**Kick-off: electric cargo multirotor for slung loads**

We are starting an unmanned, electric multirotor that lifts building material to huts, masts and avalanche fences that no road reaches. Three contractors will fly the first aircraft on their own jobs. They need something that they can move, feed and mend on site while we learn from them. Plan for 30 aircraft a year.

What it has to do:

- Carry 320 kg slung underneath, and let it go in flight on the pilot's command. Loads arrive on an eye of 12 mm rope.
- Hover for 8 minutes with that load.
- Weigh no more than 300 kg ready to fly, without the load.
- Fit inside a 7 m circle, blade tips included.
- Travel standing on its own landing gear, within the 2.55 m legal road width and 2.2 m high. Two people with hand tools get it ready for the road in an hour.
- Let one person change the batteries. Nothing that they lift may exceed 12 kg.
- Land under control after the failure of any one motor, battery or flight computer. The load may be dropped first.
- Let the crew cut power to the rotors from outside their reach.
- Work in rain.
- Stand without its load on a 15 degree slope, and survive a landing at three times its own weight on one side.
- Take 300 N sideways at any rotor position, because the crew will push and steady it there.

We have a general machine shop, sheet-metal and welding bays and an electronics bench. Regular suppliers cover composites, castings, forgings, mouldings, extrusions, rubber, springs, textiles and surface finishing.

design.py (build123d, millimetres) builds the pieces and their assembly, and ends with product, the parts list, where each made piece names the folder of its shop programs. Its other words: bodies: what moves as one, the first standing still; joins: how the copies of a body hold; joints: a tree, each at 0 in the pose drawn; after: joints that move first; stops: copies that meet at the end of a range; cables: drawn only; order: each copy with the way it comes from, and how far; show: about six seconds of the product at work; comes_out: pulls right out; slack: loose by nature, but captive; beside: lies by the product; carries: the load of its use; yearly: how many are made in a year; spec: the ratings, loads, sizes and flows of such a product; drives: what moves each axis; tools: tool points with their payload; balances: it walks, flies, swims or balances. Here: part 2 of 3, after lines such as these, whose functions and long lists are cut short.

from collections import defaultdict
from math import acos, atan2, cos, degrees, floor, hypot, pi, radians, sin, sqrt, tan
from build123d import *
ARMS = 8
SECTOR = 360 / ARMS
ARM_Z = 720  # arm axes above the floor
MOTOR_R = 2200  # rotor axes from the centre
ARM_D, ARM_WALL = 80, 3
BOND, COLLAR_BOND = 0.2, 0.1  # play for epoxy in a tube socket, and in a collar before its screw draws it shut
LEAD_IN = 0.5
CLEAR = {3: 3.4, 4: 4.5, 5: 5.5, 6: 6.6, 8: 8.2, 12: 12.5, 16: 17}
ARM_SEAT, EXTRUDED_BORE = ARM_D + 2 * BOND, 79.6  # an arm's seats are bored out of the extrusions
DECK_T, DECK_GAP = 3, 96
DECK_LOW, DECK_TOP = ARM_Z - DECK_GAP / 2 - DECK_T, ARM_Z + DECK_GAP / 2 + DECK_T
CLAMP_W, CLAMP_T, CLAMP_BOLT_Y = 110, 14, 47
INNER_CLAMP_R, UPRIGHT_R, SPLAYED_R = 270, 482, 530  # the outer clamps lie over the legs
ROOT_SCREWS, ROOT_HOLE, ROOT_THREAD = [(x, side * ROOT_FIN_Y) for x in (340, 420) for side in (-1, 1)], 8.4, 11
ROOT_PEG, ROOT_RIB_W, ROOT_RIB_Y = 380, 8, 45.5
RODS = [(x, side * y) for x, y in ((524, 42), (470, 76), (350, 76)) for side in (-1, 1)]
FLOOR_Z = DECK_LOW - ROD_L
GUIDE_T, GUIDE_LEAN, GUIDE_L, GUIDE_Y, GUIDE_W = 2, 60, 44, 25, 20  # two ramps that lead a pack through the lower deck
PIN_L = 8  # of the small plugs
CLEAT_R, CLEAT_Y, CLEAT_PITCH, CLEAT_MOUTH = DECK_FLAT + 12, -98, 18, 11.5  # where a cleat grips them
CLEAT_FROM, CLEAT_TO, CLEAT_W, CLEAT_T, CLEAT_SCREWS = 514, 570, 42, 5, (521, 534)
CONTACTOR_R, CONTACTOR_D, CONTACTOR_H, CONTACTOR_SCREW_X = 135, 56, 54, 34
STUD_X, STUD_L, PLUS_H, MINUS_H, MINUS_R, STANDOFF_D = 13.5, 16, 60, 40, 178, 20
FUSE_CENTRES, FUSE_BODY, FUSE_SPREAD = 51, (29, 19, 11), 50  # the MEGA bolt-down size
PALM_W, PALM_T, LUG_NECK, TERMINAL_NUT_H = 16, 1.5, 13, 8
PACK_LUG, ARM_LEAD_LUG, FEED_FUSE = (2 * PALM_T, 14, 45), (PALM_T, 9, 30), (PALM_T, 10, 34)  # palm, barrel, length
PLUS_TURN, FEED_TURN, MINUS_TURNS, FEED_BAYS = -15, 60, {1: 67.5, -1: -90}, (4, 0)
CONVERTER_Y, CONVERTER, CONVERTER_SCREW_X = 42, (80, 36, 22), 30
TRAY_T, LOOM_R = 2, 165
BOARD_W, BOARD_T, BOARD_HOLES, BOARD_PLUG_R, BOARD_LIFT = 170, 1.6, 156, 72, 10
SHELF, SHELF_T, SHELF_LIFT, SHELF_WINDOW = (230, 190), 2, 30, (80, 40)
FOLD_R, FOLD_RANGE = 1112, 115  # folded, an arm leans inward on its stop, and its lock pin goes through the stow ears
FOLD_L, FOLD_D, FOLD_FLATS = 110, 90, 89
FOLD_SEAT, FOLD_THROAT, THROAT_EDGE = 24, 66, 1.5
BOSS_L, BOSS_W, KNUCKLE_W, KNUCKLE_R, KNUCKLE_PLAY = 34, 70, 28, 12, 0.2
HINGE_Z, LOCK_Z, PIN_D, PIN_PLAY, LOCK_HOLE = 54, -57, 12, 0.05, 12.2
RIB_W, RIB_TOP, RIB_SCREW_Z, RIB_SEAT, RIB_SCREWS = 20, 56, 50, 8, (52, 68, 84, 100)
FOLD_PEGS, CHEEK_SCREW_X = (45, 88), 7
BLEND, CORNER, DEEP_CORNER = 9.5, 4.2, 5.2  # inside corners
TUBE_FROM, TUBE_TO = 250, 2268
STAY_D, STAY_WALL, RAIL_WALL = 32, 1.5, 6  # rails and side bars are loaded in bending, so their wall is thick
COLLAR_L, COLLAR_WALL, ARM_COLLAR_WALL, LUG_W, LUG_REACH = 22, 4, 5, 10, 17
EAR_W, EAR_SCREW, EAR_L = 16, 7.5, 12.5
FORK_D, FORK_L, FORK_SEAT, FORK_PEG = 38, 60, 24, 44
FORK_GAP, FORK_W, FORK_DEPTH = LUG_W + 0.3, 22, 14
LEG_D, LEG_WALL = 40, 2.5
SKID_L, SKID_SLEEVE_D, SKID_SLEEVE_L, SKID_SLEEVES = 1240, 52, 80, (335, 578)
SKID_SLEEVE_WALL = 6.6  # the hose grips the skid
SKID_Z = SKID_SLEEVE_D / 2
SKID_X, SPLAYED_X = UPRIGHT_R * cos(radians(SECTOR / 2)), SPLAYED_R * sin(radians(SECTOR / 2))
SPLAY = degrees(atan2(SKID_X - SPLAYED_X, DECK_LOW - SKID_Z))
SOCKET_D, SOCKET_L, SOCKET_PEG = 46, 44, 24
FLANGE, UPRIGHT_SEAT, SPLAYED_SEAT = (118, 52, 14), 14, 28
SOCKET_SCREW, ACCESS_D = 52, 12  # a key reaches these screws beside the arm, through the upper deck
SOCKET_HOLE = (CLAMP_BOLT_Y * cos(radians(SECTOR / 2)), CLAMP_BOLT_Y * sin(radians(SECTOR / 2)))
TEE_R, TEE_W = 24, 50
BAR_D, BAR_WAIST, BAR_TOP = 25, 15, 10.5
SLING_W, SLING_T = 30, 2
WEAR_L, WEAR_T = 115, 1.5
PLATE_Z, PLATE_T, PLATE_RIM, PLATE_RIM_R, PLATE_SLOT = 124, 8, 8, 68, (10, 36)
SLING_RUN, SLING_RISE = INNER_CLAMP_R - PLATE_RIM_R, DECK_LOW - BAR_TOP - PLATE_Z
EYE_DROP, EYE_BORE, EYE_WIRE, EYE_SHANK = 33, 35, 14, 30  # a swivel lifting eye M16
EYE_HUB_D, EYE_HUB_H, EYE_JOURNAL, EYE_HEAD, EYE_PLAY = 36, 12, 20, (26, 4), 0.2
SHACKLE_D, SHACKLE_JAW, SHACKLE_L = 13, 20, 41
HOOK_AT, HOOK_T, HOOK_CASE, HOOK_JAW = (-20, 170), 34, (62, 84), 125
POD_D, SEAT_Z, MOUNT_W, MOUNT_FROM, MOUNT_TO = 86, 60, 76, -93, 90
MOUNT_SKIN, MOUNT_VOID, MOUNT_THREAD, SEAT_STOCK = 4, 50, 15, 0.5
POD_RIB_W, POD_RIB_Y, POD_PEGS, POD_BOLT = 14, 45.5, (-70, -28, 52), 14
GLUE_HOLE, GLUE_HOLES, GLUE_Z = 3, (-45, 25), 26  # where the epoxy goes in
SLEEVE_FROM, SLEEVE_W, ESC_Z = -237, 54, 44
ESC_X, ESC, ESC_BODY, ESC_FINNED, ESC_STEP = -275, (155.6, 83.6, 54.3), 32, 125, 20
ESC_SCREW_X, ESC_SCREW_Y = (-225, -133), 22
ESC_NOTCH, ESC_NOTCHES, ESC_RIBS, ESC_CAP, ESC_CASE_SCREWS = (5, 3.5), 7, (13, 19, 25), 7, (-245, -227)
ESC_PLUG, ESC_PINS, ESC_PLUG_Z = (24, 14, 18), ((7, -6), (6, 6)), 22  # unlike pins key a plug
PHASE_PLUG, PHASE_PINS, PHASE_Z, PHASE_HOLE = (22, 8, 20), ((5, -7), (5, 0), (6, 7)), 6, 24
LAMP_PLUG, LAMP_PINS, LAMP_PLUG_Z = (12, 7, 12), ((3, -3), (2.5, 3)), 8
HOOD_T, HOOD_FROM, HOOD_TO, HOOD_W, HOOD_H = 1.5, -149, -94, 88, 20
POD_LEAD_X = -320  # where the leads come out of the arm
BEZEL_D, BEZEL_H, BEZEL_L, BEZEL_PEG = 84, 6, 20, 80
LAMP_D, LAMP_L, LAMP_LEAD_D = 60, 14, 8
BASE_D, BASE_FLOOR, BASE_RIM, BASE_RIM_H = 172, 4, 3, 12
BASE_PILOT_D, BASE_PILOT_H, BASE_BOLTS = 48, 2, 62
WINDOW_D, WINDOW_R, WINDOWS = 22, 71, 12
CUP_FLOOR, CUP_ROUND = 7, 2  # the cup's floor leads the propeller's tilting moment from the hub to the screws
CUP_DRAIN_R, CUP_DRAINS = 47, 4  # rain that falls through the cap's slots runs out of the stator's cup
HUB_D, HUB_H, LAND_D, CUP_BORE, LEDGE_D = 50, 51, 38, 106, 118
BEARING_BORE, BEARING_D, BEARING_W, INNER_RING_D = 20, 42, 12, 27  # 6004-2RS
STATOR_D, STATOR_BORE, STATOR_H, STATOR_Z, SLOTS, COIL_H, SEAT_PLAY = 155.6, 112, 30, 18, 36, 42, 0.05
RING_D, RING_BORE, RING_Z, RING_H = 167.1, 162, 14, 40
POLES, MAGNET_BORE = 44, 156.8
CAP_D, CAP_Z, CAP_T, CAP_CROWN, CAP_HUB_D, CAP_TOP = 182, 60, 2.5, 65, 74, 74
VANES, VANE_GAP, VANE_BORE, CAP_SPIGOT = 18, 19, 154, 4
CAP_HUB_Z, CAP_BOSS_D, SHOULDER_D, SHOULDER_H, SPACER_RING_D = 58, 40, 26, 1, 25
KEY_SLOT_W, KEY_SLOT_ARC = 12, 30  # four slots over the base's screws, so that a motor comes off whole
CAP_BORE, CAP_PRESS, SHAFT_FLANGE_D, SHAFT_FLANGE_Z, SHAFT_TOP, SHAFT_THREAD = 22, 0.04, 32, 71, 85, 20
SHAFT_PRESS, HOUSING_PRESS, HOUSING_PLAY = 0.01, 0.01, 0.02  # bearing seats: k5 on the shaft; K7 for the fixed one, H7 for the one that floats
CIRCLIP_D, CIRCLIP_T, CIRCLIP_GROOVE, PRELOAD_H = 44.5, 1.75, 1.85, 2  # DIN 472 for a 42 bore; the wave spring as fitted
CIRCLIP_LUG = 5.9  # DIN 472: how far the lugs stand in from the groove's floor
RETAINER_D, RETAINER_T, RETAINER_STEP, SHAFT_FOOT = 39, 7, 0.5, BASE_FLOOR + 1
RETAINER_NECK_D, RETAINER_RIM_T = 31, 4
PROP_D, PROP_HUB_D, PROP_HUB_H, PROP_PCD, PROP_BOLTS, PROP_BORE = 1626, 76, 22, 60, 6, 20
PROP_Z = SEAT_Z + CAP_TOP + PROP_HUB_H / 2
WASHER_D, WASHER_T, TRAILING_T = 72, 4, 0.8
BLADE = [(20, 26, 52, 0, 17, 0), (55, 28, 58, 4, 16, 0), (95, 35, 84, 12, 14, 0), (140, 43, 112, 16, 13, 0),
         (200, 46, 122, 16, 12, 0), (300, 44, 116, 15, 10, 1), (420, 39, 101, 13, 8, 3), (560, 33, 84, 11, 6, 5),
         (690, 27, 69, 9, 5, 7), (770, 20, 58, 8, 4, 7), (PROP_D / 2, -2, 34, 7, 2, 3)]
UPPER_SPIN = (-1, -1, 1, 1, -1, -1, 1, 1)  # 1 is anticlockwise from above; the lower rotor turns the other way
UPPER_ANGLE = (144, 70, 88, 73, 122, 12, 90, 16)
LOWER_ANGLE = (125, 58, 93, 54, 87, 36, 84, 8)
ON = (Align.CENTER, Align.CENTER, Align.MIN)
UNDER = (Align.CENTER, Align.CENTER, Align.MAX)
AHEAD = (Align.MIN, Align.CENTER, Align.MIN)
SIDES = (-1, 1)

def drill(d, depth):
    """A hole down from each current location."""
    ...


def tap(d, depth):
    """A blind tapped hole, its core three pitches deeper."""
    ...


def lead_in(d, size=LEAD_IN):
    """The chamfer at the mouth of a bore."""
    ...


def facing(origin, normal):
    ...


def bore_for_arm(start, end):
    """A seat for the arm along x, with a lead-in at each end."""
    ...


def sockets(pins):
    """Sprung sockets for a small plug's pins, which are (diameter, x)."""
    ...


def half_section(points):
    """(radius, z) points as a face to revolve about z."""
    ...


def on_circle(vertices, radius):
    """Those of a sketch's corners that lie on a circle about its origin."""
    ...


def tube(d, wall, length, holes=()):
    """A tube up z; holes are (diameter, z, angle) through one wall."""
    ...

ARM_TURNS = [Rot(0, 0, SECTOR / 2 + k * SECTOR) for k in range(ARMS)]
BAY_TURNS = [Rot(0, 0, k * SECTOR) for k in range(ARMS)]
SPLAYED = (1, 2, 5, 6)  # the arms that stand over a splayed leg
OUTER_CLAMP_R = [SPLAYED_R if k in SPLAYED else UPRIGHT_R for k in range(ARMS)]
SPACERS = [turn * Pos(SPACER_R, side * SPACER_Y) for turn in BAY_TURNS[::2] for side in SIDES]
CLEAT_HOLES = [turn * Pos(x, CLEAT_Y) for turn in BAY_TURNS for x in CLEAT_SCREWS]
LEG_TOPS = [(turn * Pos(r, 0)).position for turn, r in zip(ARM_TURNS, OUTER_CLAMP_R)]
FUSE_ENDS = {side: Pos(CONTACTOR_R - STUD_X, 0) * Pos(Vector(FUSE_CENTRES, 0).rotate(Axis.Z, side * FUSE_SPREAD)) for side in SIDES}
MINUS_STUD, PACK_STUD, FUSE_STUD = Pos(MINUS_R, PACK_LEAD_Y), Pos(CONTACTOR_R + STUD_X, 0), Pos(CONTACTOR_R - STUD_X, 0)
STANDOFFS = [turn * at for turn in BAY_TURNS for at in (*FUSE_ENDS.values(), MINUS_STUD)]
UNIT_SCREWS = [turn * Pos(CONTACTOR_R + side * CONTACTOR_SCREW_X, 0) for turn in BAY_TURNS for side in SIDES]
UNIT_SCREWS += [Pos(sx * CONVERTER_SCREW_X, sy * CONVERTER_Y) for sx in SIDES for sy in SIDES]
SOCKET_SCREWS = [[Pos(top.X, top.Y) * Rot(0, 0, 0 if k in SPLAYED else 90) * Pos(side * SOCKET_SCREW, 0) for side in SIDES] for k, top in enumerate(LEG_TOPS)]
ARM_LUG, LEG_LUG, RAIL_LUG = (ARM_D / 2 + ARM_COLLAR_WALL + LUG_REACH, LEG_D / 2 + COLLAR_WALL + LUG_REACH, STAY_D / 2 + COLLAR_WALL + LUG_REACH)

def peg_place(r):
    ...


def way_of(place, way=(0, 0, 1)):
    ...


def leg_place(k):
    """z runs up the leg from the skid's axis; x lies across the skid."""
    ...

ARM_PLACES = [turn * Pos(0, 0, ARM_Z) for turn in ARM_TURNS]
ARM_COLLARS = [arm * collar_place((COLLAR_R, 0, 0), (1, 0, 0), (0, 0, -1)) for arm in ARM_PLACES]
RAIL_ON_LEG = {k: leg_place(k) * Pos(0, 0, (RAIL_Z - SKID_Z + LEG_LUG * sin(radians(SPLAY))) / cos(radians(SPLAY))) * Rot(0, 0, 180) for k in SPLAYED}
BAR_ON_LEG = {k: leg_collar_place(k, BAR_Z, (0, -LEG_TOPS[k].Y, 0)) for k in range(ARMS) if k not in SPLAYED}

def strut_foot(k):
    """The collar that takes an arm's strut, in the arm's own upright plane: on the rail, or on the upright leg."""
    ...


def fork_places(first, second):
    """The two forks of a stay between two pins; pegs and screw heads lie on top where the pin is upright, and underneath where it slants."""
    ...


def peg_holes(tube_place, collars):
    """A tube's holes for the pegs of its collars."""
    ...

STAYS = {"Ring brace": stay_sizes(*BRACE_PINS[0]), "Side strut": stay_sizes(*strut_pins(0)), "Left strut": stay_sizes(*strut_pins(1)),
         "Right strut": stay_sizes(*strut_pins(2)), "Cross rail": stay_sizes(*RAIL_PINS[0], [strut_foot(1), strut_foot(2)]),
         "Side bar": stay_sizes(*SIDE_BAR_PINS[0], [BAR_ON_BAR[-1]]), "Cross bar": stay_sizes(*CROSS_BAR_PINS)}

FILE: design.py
def make_ring_brace():
    return tube(STAY_D, STAY_WALL, *STAYS["Ring brace"])


def make_side_strut():
    return tube(STAY_D, STAY_WALL, *STAYS["Side strut"])


def make_left_strut():
    return tube(STAY_D, STAY_WALL, *STAYS["Left strut"])


def make_right_strut():
    return tube(STAY_D, STAY_WALL, *STAYS["Right strut"])


def make_cross_rail():
    return tube(STAY_D, RAIL_WALL, *STAYS["Cross rail"])


def make_side_bar():
    return tube(STAY_D, RAIL_WALL, *STAYS["Side bar"])


def make_cross_bar():
    return tube(STAY_D, STAY_WALL, *STAYS["Cross bar"])


# ---------------------------------------------------------------- landing gear
def leg_collars(k):
    return [RAIL_ON_LEG[k]] if k in SPLAYED else [strut_foot(k), BAR_ON_LEG[k]]


def leg_sizes(lean, seat, turn, hands):
    """A leg's cut length and its peg holes; it is drilled for the collars of each hand."""
    room = (DECK_LOW - SKID_Z) / cos(radians(lean)) - TEE_R - seat
    pegs = [spot for k in hands for spot in peg_holes(leg_place(k) * Pos(0, 0, TEE_R), leg_collars(k))]
    return floor(room), [(CLEAR[3], SOCKET_PEG, 90), (CLEAR[3], room - SOCKET_PEG, 90 + turn), *pegs]


UPRIGHT_TURN = -90  # an upright leg's flange lies along the skid
UPRIGHT_LEG, SPLAYED_LEG = leg_sizes(0, UPRIGHT_SEAT, UPRIGHT_TURN, (0, 7)), leg_sizes(SPLAY, SPLAYED_SEAT, 0, (1,))
SKID_HOLES = [(CLEAR[5], SKID_L / 2 + LEG_TOPS[k].Y, SPLAY * (k in SPLAYED) + angle) for k in (0, 1, 6, 7) for angle in (0, 180)]


def make_upright_leg():
    return tube(LEG_D, LEG_WALL, *UPRIGHT_LEG)


def make_splayed_leg():
    return tube(LEG_D, LEG_WALL, *SPLAYED_LEG)


def make_skid():
    return tube(LEG_D, LEG_WALL, SKID_L, SKID_HOLES)


def make_skid_sleeve():
    return tube(SKID_SLEEVE_D, SKID_SLEEVE_WALL, SKID_SLEEVE_L)


def make_skid_plug():
    with BuildPart() as plug:
        Cylinder(LEG_D / 2, 4, align=ON)
        Cylinder(LEG_D / 2 - LEG_WALL - 0.5, 14, align=UNDER)
        with Locations(*[(0, 0, -z) for z in (4, 8, 12)]):
            Cylinder(LEG_D / 2 - LEG_WALL + 0.6, 2)  # the ribs grip the tube
        with Locations((0, 0, 4)):
            drill(22, 3)
    return plug.part


def socket_holes(lean):
    """Two for its own screws, and two for the clamp's bolts on either hand."""
    spots = [(sx * SOCKET_HOLE[0], sy * SOCKET_HOLE[1]) for sx in SIDES for sy in SIDES] + [(sx * SOCKET_SCREW, 0) for sx in SIDES]
    return [Rot(0, lean, 0) * Pos(*spot) for spot in spots]


def leg_socket(lean, seat):
    """The leg hangs down z; the flange lies under the deck, so it leans against the leg."""
    with BuildPart() as socket:
        with BuildSketch(Plane.XZ) as side:
            Rectangle(FLANGE[0], FLANGE[2], rotation=-lean, align=(Align.CENTER, Align.MAX))
            if lean:
                half = SOCKET_D / 2 + 2
                Polygon((-half - 8, 5), (-half, -seat), (half + 12, -seat), align=None)  # the wedge that the sleeve stands on
                fillet([v for v in side.vertices() if -half - 8 < v.X < -half - 1], BLEND)
        extrude(amount=FLANGE[1] / 2, both=True)
        with Locations((0, 0, -seat)):
            Cylinder(SOCKET_D / 2, SOCKET_L, align=UNDER)
        with Locations(facing((0, 0, -seat - SOCKET_L), (0, 0, -1))):
            drill(LEG_D + BOND, SOCKET_L)
            lead_in(LEG_D + BOND)
        with Locations(*socket_holes(lean)):
            drill(6, seat)
        with Locations(facing((0, SOCKET_D / 2, -seat - SOCKET_PEG), (0, 1, 0))):
            drill(3, SOCKET_D / 4)
    return socket.part


def make_upright_socket():
    return leg_socket(0, UPRIGHT_SEAT)


def make_splayed_socket():
    return leg_socket(SPLAY, SPLAYED_SEAT)


def make_skid_tee():
    """The skid runs along y, the leg up z."""
    with BuildPart() as tee:
        with BuildSketch(Plane.XZ):
            Circle(TEE_R)
            Rectangle(2 * TEE_R, TEE_R, align=(Align.CENTER, Align.MIN))
            Circle((LEG_D + BOND) / 2, mode=Mode.SUBTRACT)
        extrude(amount=TEE_W / 2, both=True)
        with Locations((0, 0, TEE_R)):
            Cylinder(SOCKET_D / 2, SOCKET_L, align=ON)
        with Locations((0, 0, TEE_R + SOCKET_L)):
            drill(LEG_D + BOND, SOCKET_L)
            lead_in(LEG_D + BOND)
        with Locations(*[facing((0, side * TEE_W / 2, 0), (0, side, 0)) for side in SIDES]):
            lead_in(LEG_D + BOND)
        with Locations(facing((0, SOCKET_D / 2, TEE_R + SOCKET_PEG), (0, 1, 0))):
            drill(3, SOCKET_D / 4)
        with Locations(facing((TEE_R, 0, 0), (1, 0, 0))):
            drill(CLEAR[5], 2 * TEE_R)  # a bolt holds the skid, so that a bent one can be drawn out
    return tee.part


# ---------------------------------------------------------------- slings
BAR_WAIST_L = SLING_W + 4
SLING_L = hypot(SLING_RUN, SLING_RISE)


def make_sling_bar():
    """Along z; its +x flat lies on the deck, and the inner clamp's bolts screw into it."""
    end, waist, step = CLAMP_W / 2, BAR_WAIST_L / 2, (BAR_D - BAR_WAIST) / 2
    with BuildPart() as bar:
        revolve(half_section([(0, -end), (BAR_D / 2, -end), (BAR_D / 2, -waist - 3 * step), (BAR_WAIST / 2, -waist), (BAR_WAIST / 2, waist),
                              (BAR_D / 2, waist + 3 * step), (BAR_D / 2, end), (0, end)]))
        with Locations((BAR_TOP, 0, 0)):
            Box(BAR_D, BAR_D, CLAMP_W, align=(Align.MIN, Align.CENTER, Align.CENTER), mode=Mode.SUBTRACT)
        with Locations(*[facing((BAR_TOP, 0, side * CLAMP_BOLT_Y), (1, 0, 0)) for side in SIDES]):
            drill(6, BAR_D)
    return bar.part


def make_sling():
    """A webbing loop along x, sewn shut round its bar and the load plate's rim."""
    with BuildPart() as sling:
        with BuildSketch(Plane.XZ):
            with Locations((SLING_L / 2, 0)):
                SlotCenterToCenter(SLING_L, BAR_WAIST + 2 * SLING_T)
                SlotCenterToCenter(SLING_L, BAR_WAIST, mode=Mode.SUBTRACT)
        extrude(amount=SLING_W / 2, both=True)
    return sling.part


def make_wear_sleeve():
    """A woven tube on the sling, where that goes round the load plate's rim."""
    with BuildPart() as sleeve:
        with BuildSketch(Plane.XZ):
            with Locations((WEAR_L, 0)):
                SlotCenterToCenter(2 * WEAR_L, BAR_WAIST + 2 * (SLING_T + WEAR_T))
                SlotCenterToCenter(2 * WEAR_L, BAR_WAIST - 2 * WEAR_T, mode=Mode.SUBTRACT)
        extrude(amount=SLING_W / 2 + WEAR_T, both=True)
        split(bisect_by=Plane.YZ.offset(WEAR_L), keep=Keep.BOTTOM)
        add(make_sling(), mode=Mode.SUBTRACT)
    return sleeve.part


def make_load_plate():
    with BuildPart() as plate:
        with BuildSketch() as outline:
            RegularPolygon(PLATE_RIM_R + PLATE_RIM / 2, ARMS, major_radius=False)
            fillet(outline.vertices(), 8)
            with PolarLocations(PLATE_RIM_R - (PLATE_RIM + PLATE_SLOT[0]) / 2, ARMS, SECTOR / 2):
                RectangleRounded(*PLATE_SLOT, 1.5, mode=Mode.SUBTRACT)
            Circle(CLEAR[16] / 2, mode=Mode.SUBTRACT)
        extrude(amount=PLATE_T)
    return plate.part


def make_eye_bolt():
    """The swivel's M16 bolt; z = 0 on the load plate."""
    with BuildPart() as bolt:
        Cylinder(16 / 2, EYE_SHANK, align=UNDER)
        Cylinder(EYE_JOURNAL / 2, EYE_HUB_H + EYE_PLAY, align=ON)
        with BuildSketch(Plane.XY.offset(EYE_HUB_H + EYE_PLAY)):
            Circle(EYE_HEAD[0] / 2)
            RegularPolygon(5, 6, major_radius=False, mode=Mode.SUBTRACT)
        extrude(amount=EYE_HEAD[1])
    return bolt.part


def make_swivel_eye():
    """The ring, up z, turns on the bolt into the line of the pull."""
    with BuildPart() as eye:
        with Locations((0, 0, EYE_PLAY)):
            Cylinder(EYE_HUB_D / 2, EYE_HUB_H - EYE_PLAY, align=ON)
        with Locations(Pos(0, 0, EYE_DROP) * Rot(90, 0, 0)):
            Torus((EYE_BORE + EYE_WIRE) / 2, EYE_WIRE / 2 - 0.5)
        with Locations((0, 0, EYE_DROP)):
            drill(EYE_JOURNAL + EYE_PLAY, EYE_DROP)
            drill(EYE_HEAD[0] + 2 * EYE_PLAY, EYE_DROP - EYE_HUB_H)
    return eye.part


def make_shackle_bow():
    """A D shackle hanging from its pin, which lies along y."""
    half = (SHACKLE_JAW + SHACKLE_D) / 2
    straight = SHACKLE_D / 2 + SHACKLE_L - SHACKLE_JAW / 2
    with BuildPart() as bow:
        with BuildLine(Plane.YZ) as path:
            Line((-half, 0), (-half, -straight))
            ThreePointArc((-half, -straight), (0, -straight - half), (half, -straight))
            Line((half, -straight), (half, 0))
        with BuildSketch():
            with Locations((0, -half)):
                Circle(SHACKLE_D / 2 - 0.5)
        sweep(path=path.line)
        with Locations(*[facing((0, side * half, 0), (0, 1, 0)) for side in SIDES]):
            Cylinder(SHACKLE_D, SHACKLE_D)
            Cylinder(SHACKLE_D / 2, SHACKLE_D, mode=Mode.SUBTRACT)
    return bow.part


def make_shackle_pin():
    with BuildPart() as pin:
        Cylinder(SHACKLE_D / 2, SHACKLE_JAW + 2 * SHACKLE_D, align=UNDER)
        Cylinder(9, 3, align=ON)
        Box(16, 5, 16, align=ON)
    return pin.part


def make_load_hook():
    """An electric cargo release lying on its side, its eye at the origin and its jaw along y."""
    with BuildPart() as hook:
        with BuildSketch():
            with Locations((0, HOOK_JAW / 2)):
                RectangleRounded(*HOOK_CASE, 12)
        extrude(amount=HOOK_T)
        with BuildSketch(Plane.XY.offset(HOOK_T / 2)):
            with Locations((0, HOOK_JAW / 2)):
                SlotCenterToCenter(HOOK_JAW, 44, rotation=90)
            with Locations((0, 0), (0, HOOK_JAW)):
                Circle(11, mode=Mode.SUBTRACT)  # the eye, and the throat with its jaw shut
        extrude(amount=7, both=True)
    return hook.part


# ---------------------------------------------------------------- pod
def pod_section(width, height, voids=False, stock=0):
    """An extruded ring round the arm, with a seat above and below and a rib on each side; stock is faced off the seats."""
    with BuildSketch() as section:
        Circle(POD_D / 2)
        RectangleRounded(width, 2 * (height + stock), 2)
        if voids:
            RectangleRounded(2 * POD_RIB_Y, POD_RIB_W, 1)
            RectangleRounded(MOUNT_VOID, 2 * (height - MOUNT_SKIN), 3, mode=Mode.SUBTRACT)
            Circle(POD_D / 2)
        fillet([v for v in on_circle(section.vertices(), POD_D / 2) if abs(v.Y) > POD_RIB_W], 2)
        Circle(EXTRUDED_BORE / 2, mode=Mode.SUBTRACT)
    return section.sketch


def make_motor_mount():
    with BuildPart() as mount:
        extrude(Plane.YZ.offset(MOUNT_FROM) * pod_section(MOUNT_W, SEAT_Z, voids=True, stock=SEAT_STOCK), amount=MOUNT_TO - MOUNT_FROM)
        Box(2 * (MOUNT_TO - MOUNT_FROM), 2 * POD_D, 2 * SEAT_Z, mode=Mode.INTERSECT)
        bore_for_arm(MOUNT_FROM, MOUNT_TO)
        for turn in (0, 180):
            with Locations(Rot(turn, 0, 0) * Pos(0, 0, SEAT_Z)):
                drill(BASE_PILOT_D, MOUNT_SKIN + 1)
                with Locations((-WINDOW_R, 0)):
                    drill(PHASE_HOLE, MOUNT_SKIN + 1)
                with GridLocations(BASE_BOLTS, BASE_BOLTS, 2, 2):
                    tap(6, MOUNT_THREAD)
        with Locations(*[facing((x, POD_RIB_Y, 0), (0, 1, 0)) for x in (*POD_PEGS, BEZEL_PEG)]):
            drill(5, 2 * POD_RIB_Y)
        with Locations(facing((POD_BOLT, POD_RIB_Y, 0), (0, 1, 0))):
            drill(6, 2 * POD_RIB_Y)
        with Locations(*[facing((x, POD_RIB_Y, GLUE_Z), (0, 1, 0)) for x in GLUE_HOLES]):
            drill(GLUE_HOLE, 2 * POD_RIB_Y)
    return mount.part


def make_controller_sleeve():
    with BuildPart() as sleeve:
        extrude(Plane.YZ.offset(SLEEVE_FROM) * pod_section(SLEEVE_W, ESC_Z), amount=MOUNT_FROM - SLEEVE_FROM)
        bore_for_arm(SLEEVE_FROM, MOUNT_FROM)
        with Locations(*[(x, side * ESC_SCREW_Y) for x in ESC_SCREW_X for side in SIDES]):
            Hole(4 / 2)
    return sleeve.part


def plug_place(x, z, way):
    """On an end of the speed controller."""
    return Plane(origin=(x, 0, z), x_dir=(0, 1, 0), z_dir=(way, 0, 0)).location


ESC_PLUGS = {"Controller plug": (plug_place(ESC_X, ESC_PLUG_Z, -1), ESC_PINS), "Lamp plug": (plug_place(ESC_X, LAMP_PLUG_Z, -1), LAMP_PINS),
             "Phase plug": (plug_place(ESC_X + ESC[0], PHASE_Z, 1), PHASE_PINS)}


def make_speed_controller():
    length, width, height = ESC
    with BuildPart() as case:
        with Locations((ESC_X, 0)):
            Box(length, width, ESC_STEP, align=AHEAD)
            Box(ESC_FINNED, width, ESC_BODY, align=AHEAD)
        with Locations((ESC_X + 8, 0, ESC_BODY)), GridLocations(0, 8, 1, 10):
            Box(ESC_FINNED - 10, 3, height - ESC_BODY, align=AHEAD)
        middle = ESC_X + ESC_FINNED / 2
        with Locations((middle + 3, 0, height)), GridLocations(15, 0, ESC_NOTCHES, 1):
            Box(ESC_NOTCH[0], width, ESC_NOTCH[1], align=UNDER, mode=Mode.SUBTRACT)
        with Locations(*[(middle, side * width / 2, z) for z in ESC_RIBS for side in SIDES]):
            Box(ESC_FINNED - 4 * ESC_CAP, 2, 2, mode=Mode.SUBTRACT)  # flutes
        with Locations((middle, 0, ESC_BODY / 2)), GridLocations(ESC_FINNED - 2 * ESC_CAP, width, 2, 2):
            Box(0.8, 1.6, ESC_BODY, mode=Mode.SUBTRACT)  # the seams of the end caps
        with Locations(*[facing((x, side * width / 2, 6), (0, side, 0)) for x in ESC_CASE_SCREWS for side in SIDES]):
            Cone(3, 2, 1.6, align=ON)  # the case's own screws
            Cylinder(1, 3.2, align=ON, mode=Mode.SUBTRACT)
        for place, pins in ESC_PLUGS.values():
            with Locations(place):
                sockets(pins)
        with Locations(*[(ESC_SCREW_X[0], side * ESC_SCREW_Y, height) for side in SIDES]):
            drill(10, height - ESC_STEP - HOOD_T)
        with Locations(*[(x, side * ESC_SCREW_Y) for x in ESC_SCREW_X for side in SIDES]):
            Hole(CLEAR[4] / 2)
    return case.part


def make_lead_cover():
    """A channel over the phase leads; z = 0 under its web."""
    with BuildPart() as cover:
        with BuildSketch(Plane.YZ.offset(HOOD_FROM)) as section:
            with Locations((0, HOOD_T - HOOD_H)):
                Rectangle(HOOD_W, HOOD_H, align=(Align.CENTER, Align.MIN))
                Rectangle(HOOD_W - 2 * HOOD_T, HOOD_H - HOOD_T, align=(Align.CENTER, Align.MIN), mode=Mode.SUBTRACT)
            fillet(section.vertices().group_by(Axis.Y)[-1], 2 * HOOD_T)
            fillet([v for v in section.vertices() if abs(v.Y) < 1e-6], HOOD_T)
        extrude(amount=HOOD_TO - HOOD_FROM)
        with Locations(*[(ESC_SCREW_X[1], side * ESC_SCREW_Y) for side in SIDES]):
            Hole(CLEAR[4] / 2)
    return cover.part


def make_lamp_bezel():
    """z = 0 on the mount's end."""
    r = ARM_D / 2
    with BuildPart() as bezel:
        revolve(half_section([(LAMP_LEAD_D / 2, -BEZEL_L), (r - 1, -BEZEL_L), (r, 1 - BEZEL_L), (r, 0), (BEZEL_D / 2, 0), (BEZEL_D / 2, BEZEL_H - 3),
                              (BEZEL_D / 2 - 3, BEZEL_H), ((LAMP_D + BOND) / 2, BEZEL_H), ((LAMP_D + BOND) / 2, BEZEL_H - LAMP_L), (LAMP_LEAD_D / 2, BEZEL_H - LAMP_L)]))
        with Locations(*[facing((0, side * r, BEZEL_PEG - MOUNT_TO), (0, side, 0)) for side in SIDES]):
            drill(CLEAR[5], 6)
    return bezel.part


def make_lamp():
    with BuildPart() as lamp:
        revolve(half_section([(0, 0), (LAMP_D / 2, 0), (LAMP_D / 2, LAMP_L), (22, LAMP_L), (20, LAMP_L - 2), (13, LAMP_L - 2), (9, LAMP_L + 1), (0, LAMP_L + 2)]))
    return lamp.part


# ---------------------------------------------------------------- motor
LOWER_LAND, UPPER_LAND = BASE_FLOOR + BEARING_W, HUB_H - BEARING_W - PRELOAD_H
SCREW_CIRCLE_R = hypot(BASE_BOLTS / 2, BASE_BOLTS / 2)


def make_motor_base():
    """The lower bearing is fixed between its land and a circlip; the upper one floats on a wave spring."""
    seat, cup_top = (STATOR_BORE - SEAT_PLAY) / 2, STATOR_Z + STATOR_H
    pilot, rim = (BASE_PILOT_D - SEAT_PLAY) / 2, BASE_D / 2
    bore, free = (BEARING_D - HOUSING_PRESS) / 2, (BEARING_D + HOUSING_PLAY) / 2
    with BuildPart() as base:
        revolve(half_section([
            (bore + LEAD_IN, -BASE_PILOT_H), (pilot - LEAD_IN, -BASE_PILOT_H), (pilot, LEAD_IN - BASE_PILOT_H), (pilot, 0), (rim - 3, 0), (rim, 3),
            (rim, BASE_RIM_H), (rim - BASE_RIM, BASE_RIM_H), (rim - BASE_RIM, BASE_FLOOR), (LEDGE_D / 2, BASE_FLOOR), (LEDGE_D / 2, STATOR_Z),
            (seat, STATOR_Z), (seat, cup_top - LEAD_IN), (seat - LEAD_IN, cup_top), (CUP_BORE / 2, cup_top), (CUP_BORE / 2, CUP_FLOOR),
            (HUB_D / 2, CUP_FLOOR), (HUB_D / 2, HUB_H), (free + LEAD_IN, HUB_H), (free, HUB_H - LEAD_IN), (free, UPPER_LAND),
            (LAND_D / 2, UPPER_LAND), (LAND_D / 2, LOWER_LAND), (bore, LOWER_LAND), (bore, LEAD_IN - BASE_PILOT_H)]))
        fillet(base.edges().filter_by(GeomType.CIRCLE).filter_by(lambda e: abs(e.center().Z - CUP_FLOOR) < 1e-3), CUP_ROUND)
        with Locations((0, 0, BASE_FLOOR)):
            drill(CIRCLIP_D, CIRCLIP_GROOVE)
            with PolarLocations(WINDOW_R, WINDOWS):
                drill(WINDOW_D, BASE_FLOOR)
        with Locations((0, 0, CUP_FLOOR)):
            with GridLocations(BASE_BOLTS, BASE_BOLTS, 2, 2):
                drill(CLEAR[6], CUP_FLOOR)
            with PolarLocations(CUP_DRAIN_R, CUP_DRAINS):
                drill(CLEAR[6], CUP_FLOOR)
    return base.part


def make_stator():
    """Thirty-six wound teeth; z = 0 under the core."""
    yoke, tips = LEDGE_D / 2 + 2, STATOR_D / 2 - 2.5
    with BuildPart() as stator:
        with BuildSketch():
            Circle(STATOR_D / 2)
            Circle(tips, mode=Mode.SUBTRACT)
            with PolarLocations(tips, SLOTS, 180 / SLOTS):
                Rectangle(8, 2.5, mode=Mode.SUBTRACT)
            Circle(yoke)
            Circle(STATOR_BORE / 2, mode=Mode.SUBTRACT)
        extrude(amount=STATOR_H)
        with Locations((0, 0, STATOR_H / 2)), PolarLocations((yoke + tips) / 2, SLOTS):
            Box(tips - yoke + 1, 9, COIL_H)
    return stator.part


def make_magnet_ring():
    """A steel ring with forty-four magnets."""
    with BuildPart() as ring:
        Cylinder(RING_D / 2, RING_H, align=ON)
        Hole(RING_BORE / 2)
        depth = (RING_BORE - MAGNET_BORE) / 2 + 0.5
        with Locations((0, 0, STATOR_Z - RING_Z)), PolarLocations(MAGNET_BORE / 2, POLES):
            Box(depth, 9.5, STATOR_H, align=AHEAD)
    return ring.part


def make_rotor_cap():
    ring_top, spigot, bore = RING_Z + RING_H, (RING_BORE - SEAT_PLAY) / 2, CAP_BORE / 2
    foot, boss = ring_top - CAP_SPIGOT, HUB_H + SHOULDER_H
    with BuildPart() as cap:
        revolve(half_section([
            (bore, HUB_H), (SHOULDER_D / 2, HUB_H), (SHOULDER_D / 2, boss), (CAP_BOSS_D / 2, boss), (CAP_BOSS_D / 2, CAP_HUB_Z),
            (CAP_HUB_D / 2, CAP_HUB_Z), (CAP_HUB_D / 2, CAP_Z),
            (VANE_BORE / 2, CAP_Z), (VANE_BORE / 2, foot), (spigot - LEAD_IN, foot), (spigot, foot + LEAD_IN), (spigot, ring_top),
            (BASE_D / 2, ring_top), (BASE_D / 2, CAP_Z), (CAP_D / 2, CAP_Z), (CAP_D / 2, CAP_Z + CAP_T - 1), (CAP_D / 2 - 1, CAP_Z + CAP_T),
            (CAP_HUB_D / 2, CAP_CROWN), (CAP_HUB_D / 2, CAP_TOP - LEAD_IN), (CAP_HUB_D / 2 - LEAD_IN, CAP_TOP), (SHAFT_FLANGE_D / 2, CAP_TOP),
            (SHAFT_FLANGE_D / 2, SHAFT_FLANGE_Z), (bore + LEAD_IN, SHAFT_FLANGE_Z), (bore, SHAFT_FLANGE_Z - LEAD_IN)]))
        with Locations((0, 0, CAP_Z)), PolarLocations(VANE_BORE / 2, VANES):
            Box(CAP_D - VANE_BORE, VANE_GAP, CAP_Z, align=UNDER, mode=Mode.SUBTRACT)  # the fan's outlets
        with BuildSketch(Plane.XY.offset(CAP_Z)):
            with PolarLocations(0, 4, 45):
                SlotArc(Edge.make_circle(SCREW_CIRCLE_R, start_angle=-KEY_SLOT_ARC / 2, end_angle=KEY_SLOT_ARC / 2), KEY_SLOT_W)
        extrude(amount=CAP_TOP - CAP_Z, mode=Mode.SUBTRACT)
        with PolarLocations(PROP_PCD / 2, PROP_BOLTS):
            Hole(6 / 2)
    return cap.part


SHAFT_PROFILE = [((BEARING_BORE + SHAFT_PRESS) / 2, SHAFT_FOOT), ((CAP_BORE + CAP_PRESS) / 2, HUB_H + SHOULDER_H),
                 ((SHAFT_FLANGE_D - 2 * BOND) / 2, SHAFT_FLANGE_Z), ((PROP_BORE - 2 * SEAT_PLAY) / 2, CAP_TOP - BOND)]  # radius of each step, and where it starts


def make_motor_shaft():
    """Pressed into the rotor cap up to its flange; its tip centres the propeller."""
    (r, foot), (seat, step), (flange, under), (pilot, over) = SHAFT_PROFILE
    with BuildPart() as shaft:
        revolve(half_section([(0, foot), (r - LEAD_IN, foot), (r, foot + LEAD_IN), (r, step), (seat - LEAD_IN, step), (seat, step + LEAD_IN), (seat, under),
                              (flange, under), (flange, over), (pilot, over), (pilot, SHAFT_TOP - 1), (pilot - 1, SHAFT_TOP), (0, SHAFT_TOP)]))
        with Locations(facing((0, 0, foot), (0, 0, -1))):
            tap(8, SHAFT_THREAD)
    return shaft.part


def make_bearing_spacer():
    return tube(SPACER_RING_D, (SPACER_RING_D - BEARING_BORE - BOND) / 2, HUB_H - BASE_FLOOR - 2 * BEARING_W)


def make_shaft_retainer():
    """Under the shaft, it draws the cap, both inner rings and their spacer tight against the flange.
    Its neck turns inside the circlip's lugs, just clear of the bearing's seal; its rim runs under the circlip, and keeps the rotor on should a bearing break up."""
    with BuildPart() as retainer:
        Cylinder(RETAINER_D / 2, RETAINER_RIM_T, align=ON)
        Cylinder(RETAINER_NECK_D / 2, RETAINER_T - RETAINER_STEP, align=ON)
        Cylinder(SHOULDER_D / 2, RETAINER_T, align=ON)
        chamfer(retainer.edges().sort_by(Axis.Z)[0], LEAD_IN)
        Hole(CLEAR[8] / 2)
    return retainer.part


def make_circlip():
    with BuildPart() as clip:
        Cylinder(CIRCLIP_D / 2, CIRCLIP_T, align=ON)
        Hole(CIRCLIP_D / 2 - 4)
        with PolarLocations(CIRCLIP_D / 2 - CIRCLIP_LUG + 2.5, 2, -22, 44, endpoint=True):
            Cylinder(2.5, CIRCLIP_T, align=ON)
            Hole(2.5 / 2)
        Box(CIRCLIP_D, 8, CIRCLIP_T, align=AHEAD, mode=Mode.SUBTRACT)
    return clip.part


def make_preload_spring():
    return tube(BEARING_D - 0.5, 3, PRELOAD_H)


def make_propeller_plate():
    with BuildPart() as plate:
        with BuildSketch():
            Circle(WASHER_D / 2)
            Circle(PROP_BORE / 2, mode=Mode.SUBTRACT)
            with PolarLocations(PROP_PCD / 2, PROP_BOLTS):
                Circle(CLEAR[6] / 2, mode=Mode.SUBTRACT)
        extrude(amount=WASHER_T)
    return plate.part


def blade_section(spin, radius, nose, chord, angle, thickness, rise):
    """A cambered aerofoil across the blade; spin is the side of its leading edge."""
    def at(share, up):
        point = Vector(nose - share * chord, up + 0.004 * angle * chord * share * (1 - share)).rotate(Axis.Z, angle)
        return spin * point.X, rise + point.Y

    with BuildSketch(Plane.YZ.offset(radius)) as section:
        with BuildLine():
            for side in SIDES:
                Bezier(at(0, 0), at(0, side * 0.62 * thickness), at(0.5, side * 0.62 * thickness), at(1, side * TRAILING_T / 2))
            Line(at(1, -TRAILING_T / 2), at(1, TRAILING_T / 2))
        make_face()
    return section.sketch


def propeller(spin):
    with BuildPart() as prop:
        blade = loft([blade_section(spin, *row) for row in BLADE])
        add(blade, rotation=(0, 0, 180))
        Cylinder(PROP_HUB_D / 2, PROP_HUB_H)
        Hole(PROP_BORE / 2)
        with PolarLocations(PROP_PCD / 2, PROP_BOLTS):
            Hole(CLEAR[6] / 2)
    return prop.part


def bearing_ring(inner):
    outside, bore = (INNER_RING_D, BEARING_BORE) if inner else (BEARING_D, INNER_RING_D + 0.6)
    with BuildPart() as ring:
        Cylinder(outside / 2, BEARING_W, align=ON)
        Hole(bore / 2)
        chamfer(ring.edges().filter_by(GeomType.CIRCLE).group_by(SortBy.RADIUS)[0 if inner else -1], 0.3)
    return ring.part


# ---------------------------------------------------------------- standard screws and nuts
CAP_HEAD = {4: 7, 5: 8.5, 6: 10, 8: 13}
BUTTON_HEAD = {3: 5.7, 4: 7.6, 5: 9.5, 6: 10.5, 8: 14}
NUT_FLATS = {5: 8, 6: 10, 8: 13, 10: 16, 12: 18, 16: 24}


def cap_screw(d, length):
    """ISO 4762."""
    with BuildPart() as screw:
        Cylinder(CAP_HEAD[d] / 2, d, align=ON)
        Cylinder(d / 2, length, align=UNDER)
        with BuildSketch(Plane.XY.offset(d)):
            RegularPolygon(0.39 * d, 6, major_radius=False)
        extrude(amount=-0.55 * d, mode=Mode.SUBTRACT)
    return screw.part


def button_screw(d, length):
    """ISO 7380."""
    r, high = BUTTON_HEAD[d] / 2, 0.55 * d
    with BuildPart() as screw:
        revolve(half_section([(0, -length), (d / 2, -length), (d / 2, 0), (r, 0), (r, 0.15 * high), (0.8 * r, 0.6 * high), (0.42 * r, high), (0, high)]))
        with BuildSketch(Plane.XY.offset(high)):
            RegularPolygon(0.3 * d, 6, major_radius=False)
        extrude(amount=-0.6 * high, mode=Mode.SUBTRACT)
    return screw.part


def nut(d, high, insert=0):
    """insert: the height of a lock nut's nylon collar."""
    with BuildPart() as piece:
        with BuildSketch():
            RegularPolygon(NUT_FLATS[d] / 2, 6, major_radius=False)
        extrude(amount=high)
        Cylinder(0.46 * NUT_FLATS[d], high + insert, align=ON)
        Hole(d / 2)
    return piece.part


def make_terminal_nut():
    """M8, on a captive conical washer that is pressed flat."""
    with BuildPart() as piece:
        with BuildSketch():
            RegularPolygon(NUT_FLATS[8] / 2, 6, major_radius=False)
        extrude(amount=TERMINAL_NUT_H)
        Cylinder(PALM_W / 2, PALM_T, align=ON)
        Hole(8 / 2)
    return piece.part


# ---------------------------------------------------------------- where each copy goes, in the order of assembly
places, bodies, joins, order = defaultdict(list), defaultdict(list, frame=[]), [], []
UP, DOWN, FLIP = (0, 0, 1), (0, 0, -1), Rot(180, 0, 0)


def numbers(vector):
    return [round(v, 6) + 0 for v in vector]


def copy_at(piece, place, body):
    places[piece].append(place)
    bodies[body].append(f"{piece}-{len(places[piece])}")
    return bodies[body][-1]


def fit(steps, piece, *at, way=UP, travel=40, body="frame", join=None, **more):
    """One step: copies of a piece come in along their own way. join is (other copy, kind)."""
    names = [copy_at(piece, place, body) for place in at]
    steps.append({"put": names, **(more or ({"from": numbers(way_of(at[0], way)), "travel": travel} if steps else {}))})
    joins.extend([name, *join] for name in names if join)
    return names[0]


def screws(steps, piece, *at, body="frame"):
    # every screw in a tapped metal hole takes threadlocker
    return fit(steps, piece, *at, travel=int(piece.rpartition("x")[2]) + 2, body=body)


def mount_group(steps, name, group, way, travel):
    steps += [{"group": name, "steps": group}, {"put": ["@" + name], "from": numbers(way), "travel": travel}]


def clamp_on(steps, piece, place, on, reach, way, travel):
    """A collar slides along its tube onto wet epoxy; a peg places it, and its screw draws it shut."""
    fit(steps, piece, place, way=way, travel=travel, join=(on, "glue"))
    screws(steps, "Button screw M3x8", place * peg_place(reach - LUG_REACH))
    screws(steps, "Cap screw M5x16", place * facing((LUG_REACH - reach - EAR_SCREW, EAR_W / 2, 0), (0, 1, 0)))


def pin_fork(place, *beyond):
    """beyond: further moves of a nut that comes in from the side."""
    screws(order, "Cap screw M8x35", place * facing((FORK_W / 2, 0, 0), (1, 0, 0)))
    fit(order, "Lock nut M8", place * facing((-FORK_W / 2, 0, 0), (-1, 0, 0)), path=[numbers(way_of(place, (-15, 0, 0))), *beyond])

def add_stay(piece, pins, way=None, collars=()):
    """A tube with its collars and two bonded forks goes onto its lugs; returns the forks' places."""
    forks, group = fork_places(*pins), []
    stay = fit(group, piece, forks[0] * Pos(0, 0, FORK_SEAT))
    for place in collars:
        clamp_on(group, "Rail collar", place, stay, RAIL_LUG, UP if way_of(place).dot(place.position) > 0 else DOWN, 200)
    for place in forks:
        fit(group, "Fork end", place, way=DOWN, join=(stay, "glue"))
        screws(group, "Button screw M3x6", place * facing((FORK_D / 2, 0, FORK_PEG), (1, 0, 0)))
    mount_group(order, stay.lower(), group, way or way_of(forks[0]), 40)
    return forks


def add_leg(k):
    splayed, foot, group = k in SPLAYED, leg_place(k), []
    lean, seat = (SPLAY, SPLAYED_SEAT) if splayed else (0, UPRIGHT_SEAT)
    turn = Rot(0, 0, 0 if splayed else UPRIGHT_TURN)
    top = foot * Pos(0, 0, (DECK_LOW - SKID_Z) / cos(radians(lean)))
    leg = fit(group, "Splayed leg" if splayed else "Upright leg", foot * Pos(0, 0, TEE_R))
    for place in leg_collars(k):
        clamp_on(group, "Long collar" if splayed else "Leg collar", place, leg, LEG_LUG, UP, 450)
    fit(group, "Splayed socket" if splayed else "Upright socket", top * turn, travel=50, join=(leg, "glue"))
    screws(group, "Button screw M3x6", top * turn * facing((0, SOCKET_D / 2, -seat - SOCKET_PEG), (0, 1, 0)))
    fit(group, "Skid tee", foot, way=DOWN, travel=50, join=(leg, "glue"))
    screws(group, "Button screw M3x6", foot * facing((0, SOCKET_D / 2, TEE_R + SOCKET_PEG), (0, 1, 0)))
    mount_group(order, leg.lower(), group, (0, 1 if LEG_TOPS[k].Y > 0 else -1, 0) if splayed else DOWN, 160)
    screws(order, "Button screw M6x16", *[at * Pos(0, 0, DECK_LOW + DECK_T) for at in SOCKET_SCREWS[k]])


def add_skid(side, upright, splayed):
    """The skid goes through the upright legs' tees; sleeves and splayed legs follow from its ends."""
    for k in upright:
        add_leg(k)
    ends = [Pos(side * SKID_X, 0, SKID_Z) * Rot(-90 * end, 0, 0) for end in SIDES]
    skid = fit(order, "Skid", Rot(0, 0, 90 - side * 90) * Pos(SKID_X, 0, SKID_Z) * Rot(90, 0, 0) * Pos(0, 0, -SKID_L / 2), travel=SKID_L)
    for end, k in zip(ends, splayed):
        inner, outer = [end * Pos(0, 0, y - SKID_SLEEVE_L / 2) for y in SKID_SLEEVES]
        fit(order, "Skid sleeve", inner, travel=350, join=(skid, "press"))
        add_leg(k)
        fit(order, "Skid sleeve", outer, travel=100, join=(skid, "press"))
        fit(order, "Skid plug", end * Pos(0, 0, SKID_L / 2), travel=20, join=(skid, "press"))
    for k in (*upright, *splayed):
        screws(order, "Cap screw M5x55", leg_place(k) * facing((TEE_R, 0, 0), (1, 0, 0)))
        fit(order, "Lock nut M5", leg_place(k) * facing((-TEE_R, 0, 0), (-1, 0, 0)), travel=10)


ON_DECK = Pos(0, 0, DECK_LOW + DECK_T)


def upright_at(r):
    """A wall's place in a bay: x across, y up, z outward."""
    return Plane(origin=(r, 0, ARM_Z), x_dir=(0, 1, 0), z_dir=(1, 0, 0)).location


def add_lower_deck():
    """The lower deck with all that is screwed to it."""
    deck, under = fit(order, "Lower deck", Pos(0, 0, DECK_LOW)), Pos(0, 0, DECK_LOW) * FLIP
    fit(order, "Small grommet", ON_DECK, travel=10, join=(deck, "press"))
    fit(order, "Lead cleat", *[turn * Pos(0, CLEAT_Y, DECK_LOW - CLEAT_T) for turn in BAY_TURNS], way=DOWN, travel=10)
    screws(order, "Button screw M3x8", *[at * Pos(0, 0, DECK_LOW - CLEAT_T) * FLIP for at in CLEAT_HOLES])
    guided, plain = [[turn * Pos(x, y) for turn in BAY_TURNS for x, y in spots] for spots in (RODS[:2], RODS[2:])]
    fit(order, "Pack guide", *[turn * ON_DECK for turn in BAY_TURNS], travel=10)
    for rods, screw, seat in ((guided, "Button screw M5x16", GUIDE_T), (plain, "Button screw M5x12", 0)):
        fit(order, "Pack rod", *[at * Pos(0, 0, FLOOR_Z) for at in rods], way=DOWN, travel=10)
        screws(order, screw, *[at * ON_DECK * Pos(0, 0, seat) for at in rods])
    fit(order, "Pack floor", *[turn * Pos(0, 0, FLOOR_Z - DECK_T) for turn in BAY_TURNS], way=DOWN, travel=10)
    screws(order, "Button screw M5x12", *[at * Pos(0, 0, FLOOR_Z - DECK_T) * FLIP for at in guided + plain])
    fit(order, "Deck spacer", *[at * ON_DECK for at in SPACERS])
    fit(order, "Contactor", *[turn * Pos(CONTACTOR_R, 0) * ON_DECK for turn in BAY_TURNS])
    fit(order, "Converter", *[Pos(0, side * CONVERTER_Y) * ON_DECK for side in SIDES])
    screws(order, "Button screw M5x12", *[at * under for at in SPACERS + UNIT_SCREWS])
    fit(order, "Tall standoff", *[turn * at * ON_DECK for turn in BAY_TURNS for at in FUSE_ENDS.values()])
    fit(order, "Short standoff", *[turn * MINUS_STUD * ON_DECK for turn in BAY_TURNS])
    screws(order, "Button screw M8x12", *[at * under for at in STANDOFFS])


def on_stud(k, stud, height, turn=0):
    return BAY_TURNS[k % ARMS] * stud * ON_DECK * Pos(0, 0, height) * Rot(0, 0, turn)


def plus_lug(k, side):
    """Of the lead from bay k to the arm on that side; it lies over or under its fuse."""
    return on_stud(k, FUSE_ENDS[side], PLUS_H + PALM_T * (side > 0), side * SECTOR / 2)


def minus_lug(k, side):
    return on_stud(k, MINUS_STUD, MINUS_H + PALM_T * (1 + (side < 0)), MINUS_TURNS[side]) * FLIP


def pack_lugs(k):
    return on_stud(k, PACK_STUD, PLUS_H, PLUS_TURN), on_stud(k, MINUS_STUD, MINUS_H + 2 * PALM_T)


def feed_fuse(k):
    return on_stud(k, PACK_STUD, PLUS_H + PACK_LUG[0], FEED_TURN)


def add_terminals():
    """Through the hatch, once the leads are drawn in: lugs and fuses go on their studs, under sprung nuts."""
    bays = range(ARMS)

    def put_on(piece, at):
        fit(order, piece, *at, path=[[0, 0, DECK_GAP]])

    def lead_on(piece, lug, place_in):
        """A lug goes down the hatch, outward under the deck, and down on its stud."""
        for k in bays:
            place = place_in(k)
            top = max(place.position.Z, (place * Pos(0, 0, lug[1])).position.Z)
            fit(order, piece, place, path=[[0, 0, DECK_TOP - DECK_T - 1 - top], numbers(way_of(BAY_TURNS[k], (-lug[2], 0, 0))), [0, 0, 40]])

    lead_on("Arm lead lug", ARM_LEAD_LUG, lambda k: minus_lug(k, 1))
    lead_on("Arm lead lug", ARM_LEAD_LUG, lambda k: minus_lug(k, -1))
    lead_on("Arm lead lug", ARM_LEAD_LUG, lambda k: plus_lug(k, -1))
    for side in (1, -1):
        put_on("Branch fuse", [on_stud(k, FUSE_STUD, PLUS_H + PALM_T * (side < 0), side * FUSE_SPREAD) for k in bays])
    lead_on("Arm lead lug", ARM_LEAD_LUG, lambda k: plus_lug(k, 1))
    lead_on("Cable lug", PACK_LUG, lambda k: pack_lugs(k)[1])
    lead_on("Cable lug", PACK_LUG, lambda k: pack_lugs(k)[0])
    put_on("Feed fuse", [feed_fuse(k) for k in FEED_BAYS])
    tops = [on_stud(k, stud, PLUS_H + 2 * PALM_T) for k in bays for stud in (FUSE_STUD, *FUSE_ENDS.values())]
    tops += [on_stud(k, PACK_STUD, PLUS_H + PACK_LUG[0] + FEED_FUSE[0] * (k in FEED_BAYS)) for k in bays]
    tops += [on_stud(k, MINUS_STUD, MINUS_H + 2 * PALM_T + PACK_LUG[0]) for k in bays]
    put_on("Terminal nut", tops)


def add_fold_half(steps, piece, place, on, body):
    """The half, with its liner in it, goes on the tube over wet epoxy, and is clamped and pegged."""
    group = []
    half = fit(group, piece, place, body=body, join=(on, "glue"))
    fit(group, "Throat liner", place * Rot(0, 90, 0), travel=FOLD_L, body=body)
    mount_group(steps, half.lower(), group, way_of(place, (-1, 0, 0)), 100)
    screws(steps, "Cap screw M4x16", *[place * facing((x, RIB_SEAT, RIB_SCREW_Z), (0, 1, 0)) for x in RIB_SCREWS], body=body)
    for side in SIDES:
        screws(steps, "Button screw M4x8", *[place * facing((x, side * FOLD_FLATS / 2, 0), (0, side, 0)) for x in FOLD_PEGS], body=body)


def along_arm(r):
    """A tube's place on an arm: z outward, x up."""
    return Plane(origin=(r, 0, 0), x_dir=UP, z_dir=(1, 0, 0)).location


def add_clamps(steps, k, turn, deck):
    """Halves of an arm's two clamps stand on their spigots in a deck, and epoxy keeps them there until the frame is closed."""
    return [fit(steps, "Root clamp", ARM_PLACES[k] * Pos(r, 0, 0) * turn, way=DOWN, travel=10, join=(deck, "glue")) for r in (INNER_CLAMP_R, OUTER_CLAMP_R[k])]


def add_inner_arm(k):
    arm, group, inner = ARM_PLACES[k], [], f"Inner tube-{k + 1}"
    add_clamps(order, k, FLIP, "Lower deck-1")
    fit(group, "Inner tube", arm * along_arm(TUBE_FROM))
    fit(group, "Root sleeve", arm, way=(-1, 0, 0), travel=200, join=(inner, "glue"))
    screws(group, "Button screw M3x8", arm * facing((ROOT_PEG, ROOT_RIB_Y, 0), (0, 1, 0)))
    clamp_on(group, "Arm collar", ARM_COLLARS[k], inner, ARM_LUG, UP, 120)
    joins.append([f"Arm collar-{k + 1}", inner, "clamp"])
    add_fold_half(group, "Inner fold", arm * Pos(FOLD_R, 0, 0) * Rot(0, 0, 180), inner, "frame")
    mount_group(order, f"inner arm {k + 1}", group, UP, 100)
    screws(order, "Button screw M8x12", *[ARM_TURNS[k] * Pos(x, y, DECK_LOW) * FLIP for x, y in ROOT_SCREWS])


def add_motor(steps, k, level, seat, angle):
    """A motor is built whole on the bench, and screwed to its seat through the slots in its cap."""
    arm, rotor, group, bell = f"arm {k + 1}", f"{level} rotor {k + 1}", [], []
    # of the ways that the propeller's bolts fit the cap, one brings the slots over the screws
    spun = seat * Rot(0, 0, min((angle + n * 360 / PROP_BOLTS for n in range(3)), key=lambda turn: abs((turn + 45) % 90 - 45)))
    base, inner_rings = fit(group, "Motor base", seat, body=arm), []

    def add_bearing(z, way, join=None):
        fit(group, "Bearing outer ring", seat * Pos(0, 0, z), way=way, travel=20, body=arm, join=join)
        inner_rings.append(copy_at("Bearing inner ring", spun * Pos(0, 0, z), rotor))
        group[-1]["put"].append(inner_rings[-1])

    add_bearing(BASE_FLOOR, DOWN, (base, "press"))
    fit(group, "Circlip", seat * Pos(0, 0, BASE_FLOOR - CIRCLIP_T), way=DOWN, travel=10, body=arm, join=(base, "snap"))
    fit(group, "Bearing spacer", spun * Pos(0, 0, LOWER_LAND), body=rotor)
    fit(group, "Preload spring", seat * Pos(0, 0, UPPER_LAND), travel=20, body=arm)
    add_bearing(HUB_H - BEARING_W, UP)
    fit(group, "Stator", seat * Pos(0, 0, STATOR_Z), body=arm, join=(base, "glue"))
    cap = fit(bell, "Rotor cap", spun, body=rotor)
    shaft = fit(bell, "Motor shaft", spun, travel=72, body=rotor, join=(cap, "press"))
    fit(bell, "Magnet ring", spun * Pos(0, 0, RING_Z), way=DOWN, travel=52, body=rotor, join=(cap, "glue"))
    mount_group(group, cap.lower(), bell, way_of(seat), 50)
    joins.extend([ring, shaft, "press"] for ring in inner_rings)
    fit(group, "Shaft retainer", spun * Pos(0, 0, BASE_FLOOR - RETAINER_T), way=DOWN, travel=10, body=rotor)
    screws(group, "Cap screw M8x20", spun * Pos(0, 0, BASE_FLOOR - RETAINER_T) * FLIP, body=rotor)
    mount_group(steps, base.lower(), group, way_of(seat), 30)
    fit(steps, "Cap screw M6x20", *[seat * Pos(sx * BASE_BOLTS / 2, sy * BASE_BOLTS / 2, CUP_FLOOR) for sx in SIDES for sy in SIDES], travel=82, body=arm)


def add_controller(steps, place, body, lamp):
    """The motor's plug goes in before the controller is set down; the others follow from behind."""
    group = []
    controller = fit(group, "Speed controller", place, body=body)

    def plug_in(into, plug):
        fit(into, plug, place * ESC_PLUGS[plug][0], travel=PIN_L + 1, body=body, join=(controller, "press"))

    plug_in(group, "Phase plug")
    mount_group(steps, controller.lower(), group, way_of(place), 90)
    plug_in(steps, "Controller plug")
    if lamp:
        plug_in(steps, "Lamp plug")


def rotors_of(k):
    """Level, side of the arm, spin, and the propeller's angle from the arm."""
    arm_angle = SECTOR / 2 + k * SECTOR
    return [("upper", 1, UPPER_SPIN[k], UPPER_ANGLE[k] - arm_angle), ("lower", -1, -UPPER_SPIN[k], LOWER_ANGLE[k] - arm_angle)]


def pod_side(k, side):
    return ARM_PLACES[k] * Pos(MOTOR_R, 0, 0) * Rot(90 - side * 90, 0, 0)


def add_outer_arm(k):
    arm, body, group = ARM_PLACES[k], f"arm {k + 1}", []
    pod, fold = pod_side(k, 1), arm * Pos(FOLD_R, 0, 0)
    outer = fit(group, "Outer tube", arm * along_arm(FOLD_R + FOLD_SEAT), body=body)
    add_fold_half(group, "Outer fold", fold, outer, body)
    for side in SIDES:
        screws(group, "Button screw M6x10", fold * facing((CHEEK_SCREW_X, side * FOLD_D / 2, 0), (0, side, 0)), body=body)
    fit(group, "Controller sleeve", pod, way=(1, 0, 0), travel=320, body=body, join=(outer, "glue"))
    fit(group, "Motor mount", pod, way=(1, 0, 0), travel=180, body=body, join=(outer, "glue"))
    bezel = fit(group, "Lamp bezel", pod * along_arm(MOUNT_TO), travel=25, body=body)
    fit(group, "Lamp", pod * along_arm(MOUNT_TO + BEZEL_H - LAMP_L), travel=20, body=body, join=(bezel, "glue"))
    for level, side, _, angle in rotors_of(k):
        screws(group, "Button screw M5x10", *[pod * facing((x, side * POD_RIB_Y, 0), (0, side, 0)) for x in (*POD_PEGS, BEZEL_PEG)], body=body)
        screws(group, "Cap screw M6x10", pod * facing((POD_BOLT, side * POD_RIB_Y, 0), (0, side, 0)), body=body)
        seat = pod_side(k, side)
        add_motor(group, k, level, seat * Pos(0, 0, SEAT_Z), side * angle)
        fit(group, "Grommet", seat * Pos(POD_LEAD_X, 0, ARM_D / 2), travel=10, body=body, join=(outer, "press"))
        add_controller(group, seat * Pos(0, 0, ESC_Z), body, lamp=level == "upper")
        fit(group, "Lead cover", seat * Pos(0, 0, ESC_Z + ESC_STEP), body=body)
        screws(group, "Cap screw M4x30", *[seat * Pos(x, sy * ESC_SCREW_Y, ESC_Z + ESC_STEP + HOOD_T) for x in ESC_SCREW_X for sy in SIDES], body=body)
    mount_group(order, f"outer arm {k + 1}", group, way_of(arm, (1, 0, 0)), 40)
    fit(order, "Fold pin", fold * facing((0, -BOSS_W / 2, HINGE_Z), (0, -1, 0)), travel=90)
    fit(order, "Lock nut M10", fold * facing((0, BOSS_W / 2, HINGE_Z), (0, 1, 0)), travel=18)
    lock, group = fold * facing((0, -BOSS_W / 2, LOCK_Z), (0, -1, 0)), []
    pin = fit(group, "Lock pin", lock, body=f"lock {k + 1}")
    fit(group, "Lock knob", lock, travel=15, body=f"lock {k + 1}", join=(pin, "press"))
    mount_group(order, pin.lower(), group, way_of(lock), 85)
    fit(order, "Lock nut M8", lock * Pos(0, 0, -BOSS_W) * FLIP, travel=15, body=f"nut {k + 1}")


def add_propellers(k):
    for level, side, spin, angle in rotors_of(k):
        body, hub = f"{level} rotor {k + 1}", pod_side(k, 1) * Pos(0, 0, side * PROP_Z) * Rot(0, 0, angle)
        fit(order, "Propeller CCW" if spin > 0 else "Propeller CW", hub, way=(0, 0, side), body=body)
        face = hub * Rot(90 - side * 90, 0, 0) * Pos(0, 0, PROP_HUB_H / 2)
        fit(order, "Propeller plate", face, travel=10, body=body)
        screws(order, "Cap screw M6x40", *[face * Rot(0, 0, n * 360 / PROP_BOLTS) * Pos(PROP_PCD / 2, 0, WASHER_T) for n in range(PROP_BOLTS)], body=body)


TRAY_TOP = DECK_TOP + TRAY_T
BOARD_Z = TRAY_TOP + BOARD_LIFT
SHELF_Z = BOARD_Z + BOARD_T + SHELF_LIFT
